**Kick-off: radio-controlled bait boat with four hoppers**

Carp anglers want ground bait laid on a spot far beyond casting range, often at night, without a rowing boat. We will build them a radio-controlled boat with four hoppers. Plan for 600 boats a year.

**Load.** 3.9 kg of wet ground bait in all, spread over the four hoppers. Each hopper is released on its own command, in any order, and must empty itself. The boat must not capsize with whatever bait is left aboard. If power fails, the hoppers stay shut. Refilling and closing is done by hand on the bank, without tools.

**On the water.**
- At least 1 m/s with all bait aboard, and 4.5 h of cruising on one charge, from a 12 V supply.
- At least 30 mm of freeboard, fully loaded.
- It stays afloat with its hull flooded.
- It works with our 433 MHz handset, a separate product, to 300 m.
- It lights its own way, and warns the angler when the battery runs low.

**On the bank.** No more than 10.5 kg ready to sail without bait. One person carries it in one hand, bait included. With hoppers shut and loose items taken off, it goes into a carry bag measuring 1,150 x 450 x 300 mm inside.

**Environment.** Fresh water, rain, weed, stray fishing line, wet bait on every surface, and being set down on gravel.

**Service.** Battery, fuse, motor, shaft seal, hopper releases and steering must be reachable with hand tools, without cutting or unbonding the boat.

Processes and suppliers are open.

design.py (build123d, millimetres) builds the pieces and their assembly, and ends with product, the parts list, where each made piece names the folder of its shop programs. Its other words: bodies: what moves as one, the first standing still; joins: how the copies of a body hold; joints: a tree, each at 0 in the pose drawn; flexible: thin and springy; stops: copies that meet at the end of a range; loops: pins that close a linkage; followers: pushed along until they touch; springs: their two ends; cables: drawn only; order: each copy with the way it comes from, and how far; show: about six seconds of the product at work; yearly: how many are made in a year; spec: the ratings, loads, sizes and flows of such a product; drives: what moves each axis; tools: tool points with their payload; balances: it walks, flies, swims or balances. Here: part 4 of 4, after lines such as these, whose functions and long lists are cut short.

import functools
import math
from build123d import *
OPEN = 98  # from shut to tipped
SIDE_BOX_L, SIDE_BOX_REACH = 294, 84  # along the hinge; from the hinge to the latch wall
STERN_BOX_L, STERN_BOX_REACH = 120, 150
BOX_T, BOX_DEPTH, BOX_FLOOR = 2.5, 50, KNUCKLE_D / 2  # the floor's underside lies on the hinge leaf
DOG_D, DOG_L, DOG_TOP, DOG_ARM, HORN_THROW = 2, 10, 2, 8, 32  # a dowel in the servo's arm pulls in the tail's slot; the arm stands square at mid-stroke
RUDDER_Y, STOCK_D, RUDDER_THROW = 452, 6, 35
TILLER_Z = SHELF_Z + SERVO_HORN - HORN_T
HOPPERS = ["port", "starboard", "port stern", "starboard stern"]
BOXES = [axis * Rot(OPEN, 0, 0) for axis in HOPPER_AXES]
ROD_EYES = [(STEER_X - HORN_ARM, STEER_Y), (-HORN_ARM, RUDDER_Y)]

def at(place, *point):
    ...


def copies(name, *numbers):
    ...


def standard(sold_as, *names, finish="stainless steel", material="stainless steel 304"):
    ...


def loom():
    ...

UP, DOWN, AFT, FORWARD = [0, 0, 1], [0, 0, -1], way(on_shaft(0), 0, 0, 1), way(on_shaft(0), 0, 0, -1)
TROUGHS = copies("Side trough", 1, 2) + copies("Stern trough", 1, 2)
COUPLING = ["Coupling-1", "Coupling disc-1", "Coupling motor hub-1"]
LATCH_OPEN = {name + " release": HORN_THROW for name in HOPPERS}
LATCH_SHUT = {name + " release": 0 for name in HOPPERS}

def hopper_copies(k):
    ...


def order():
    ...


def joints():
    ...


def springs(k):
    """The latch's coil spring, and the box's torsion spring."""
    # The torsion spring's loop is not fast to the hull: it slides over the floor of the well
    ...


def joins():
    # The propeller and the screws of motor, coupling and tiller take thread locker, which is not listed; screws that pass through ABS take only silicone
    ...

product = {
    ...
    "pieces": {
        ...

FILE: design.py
        **standard("ISO4762 M3x8", "Bracket screw"), **standard("ISO2338 2x10", "Latch dog"), **standard("ISO10511 M3", "Rod nut"), **standard("BEARING 624", "Bearing outer ring", "Bearing inner ring"),
        **standard("ISO4026 M3x6", "Set screw"), **standard("ISO4035 M4", "Propeller nut"), **standard("ISO7089 M6", "Rudder washer"), **standard("ISO7089 M4", "Handle washer", "Propeller washer"),
        **{name: entry for name, size in (("Latch seal", "5x1"), ("Rudder seal", "6x1"), ("Plug seal", "48x2")) for entry in standard("ORING " + size, name, finish="black rubber", material="rubber NBR").values()},
    },
    "bodies": {
        "hull": ["Hull-1"],
        **{name + " hopper": hopper_copies(k) for k, name in enumerate(HOPPERS)},
        **{name + " latch": [f"Latch pin-{k + 1}", f"Latch seal-{k + 1}"] for k, name in enumerate(HOPPERS)},
        **{name + " horn": [f"Servo horn-{k + 1}", f"Latch dog-{k + 1}"] for k, name in enumerate(HOPPERS)},
        "propeller": ["Motor shaft-1", *COUPLING, *copies("Set screw", 1, 2), "Propeller shaft-1", "Shaft shim-1", "Bearing inner ring-1", "Thrust washer-1", "Propeller washer-1", "Propeller nut-1", "Propeller-1"],
        "steering horn": ["Servo horn-5"],
        "pushrod": ["Pushrod-1", *copies("Rod nut", 1, 2)],
        "rudder": ["Rudder stock-1", "Rudder blade-1", "Tiller-1", "Set screw-3", "Rudder washer-1"],
        "spotlight": ["Spotlight-1", "Spotlight lens-1"],
        "switch lever": ["Switch lever-1"],
    },
    "joins": joins(),
    "joints": joints(),
    "loops": [{"between": ["pushrod", "rudder"], "at": [*ROD_EYES[1], TILLER_Z], "axis": UP}],
    "followers": [{"joint": name + " latch", "between": [f"Latch pin-{k + 1}", f"Latch dog-{k + 1}"], "toward": -1} for k, name in enumerate(HOPPERS)],
    "springs": [spring for k in range(4) for spring in springs(k)],
    "stops": [stop for k, name in enumerate(HOPPERS) for stop in (
        {"joint": name + " hopper", "at": 0, "between": [f"Bumper-{2 * k + 1}", "Deck-1"]}, {"joint": name + " hopper", "at": -OPEN, "between": [f"Rod block-{2 * k + 1}", "Deck-1"]})],
    "drives": [{"joint": "propeller", "by": ["Motor-1", "Motor shaft-1"], "rated": 0.08, "peak": 0.18, "speed": 30000},
               *[{"joint": joint, "by": [f"Servo-{k + 1}", f"Servo horn-{k + 1}"], "rated": 0.3, "peak": 0.85, "speed": 300} for k, joint in enumerate([*LATCH_OPEN, "steering"])]],

    # The rated load is wet ground bait, packed to the rim; loose boilies lie only as high as the chutes' lips, 1.8 litres in all
    "tools": [{"on": TROUGHS[k], "at": at(BOXES[k], 0, reach / 2, BOX_DEPTH / 2), "payload_kg": kg}
              for k, (reach, kg) in enumerate([(SIDE_BOX_REACH, 1.1)] * 2 + [(STERN_BOX_REACH, 0.85)] * 2)],
    # Rails. 12 V, 15 A: battery > 15 A fuse and XT60 plug on the battery > pigtail J1 > J2 and the main switch, which is the stop and cuts every drive. To charge, the charger takes the pigtail's place.
    # Motor: 5 milliohm shunt > synchronous bridge of four MOSFETs > J3 > blue and yellow 1.5 mm2 leads. A comparator chops the bridge at 11.3 A, the drive's peak; the hottest MOSFET then loses 1.1 W.
    # The controller reads the same shunt and counts the trips. After 1 s of stall it cuts the motor off until the throttle is centred; an overload above the rated 5 A is folded back after 3 s.
    # Behind a self-resetting 5 A fuse: 5 V, 8 A from a TPS51396A for the five servos (1.6 A each when stalled, 4 A at 12 V for all), and the lamps.
    # Behind a self-resetting 0.5 A fuse of its own: 3.3 V, 0.15 A from an LM1117 with a tantalum capacitor, for controller and radio.
    # Latch and rudder servos: controller > J4 to J8 > sheathed three-core leads. Spotlight and red lamp: MOSFETs > J9, J10 > twin leads. Aerial: radio module > J11 > coaxial lead.
    # The controller reads the battery's voltage through a divider. The leads are soldered and sleeved at motor and switch; each rises from a drip loop to a grommet, where it is bedded in silicone.
    "cables": loom(),
    # Service through the hatch: fuse, battery plug, oiler; then battery by its sling, latch servos on their brackets, cover, plugs, board, case, shelf with its servo, motor, shaft, bearing and seal.
    # Through the transom plug: tiller, the aft rod nut and the rudder's seal; the rudder then drops out.
    "order": order(),
    "show": [{"move": LATCH_OPEN, "seconds": 0.2}, {"move": {name + " hopper": -OPEN for name in HOPPERS}, "seconds": 1}, {"move": LATCH_SHUT, "seconds": 0.2}, {"light": True, "seconds": 0.2},
             {"move": {"propeller": 1440, "steering": RUDDER_THROW, "spotlight tilt": 15}, "seconds": 1, "steady": True},
             {"move": {"propeller": 2880, "steering": -RUDDER_THROW}, "seconds": 1, "steady": True}, {"move": {"propeller": 3600, "steering": 0, "spotlight tilt": 0}, "seconds": 0.5},
             *[step for pair in (HOPPERS[:2], HOPPERS[2:]) for step in ({"move": {name + " release": HORN_THROW for name in pair}, "seconds": 0.2}, {"move": {name + " hopper": 0 for name in pair}, "seconds": 0.7})],
             {"move": LATCH_SHUT, "seconds": 0.2}],
    "spec": {"grams": 8200, "volts": 12, "run_hours": 4.5},
}
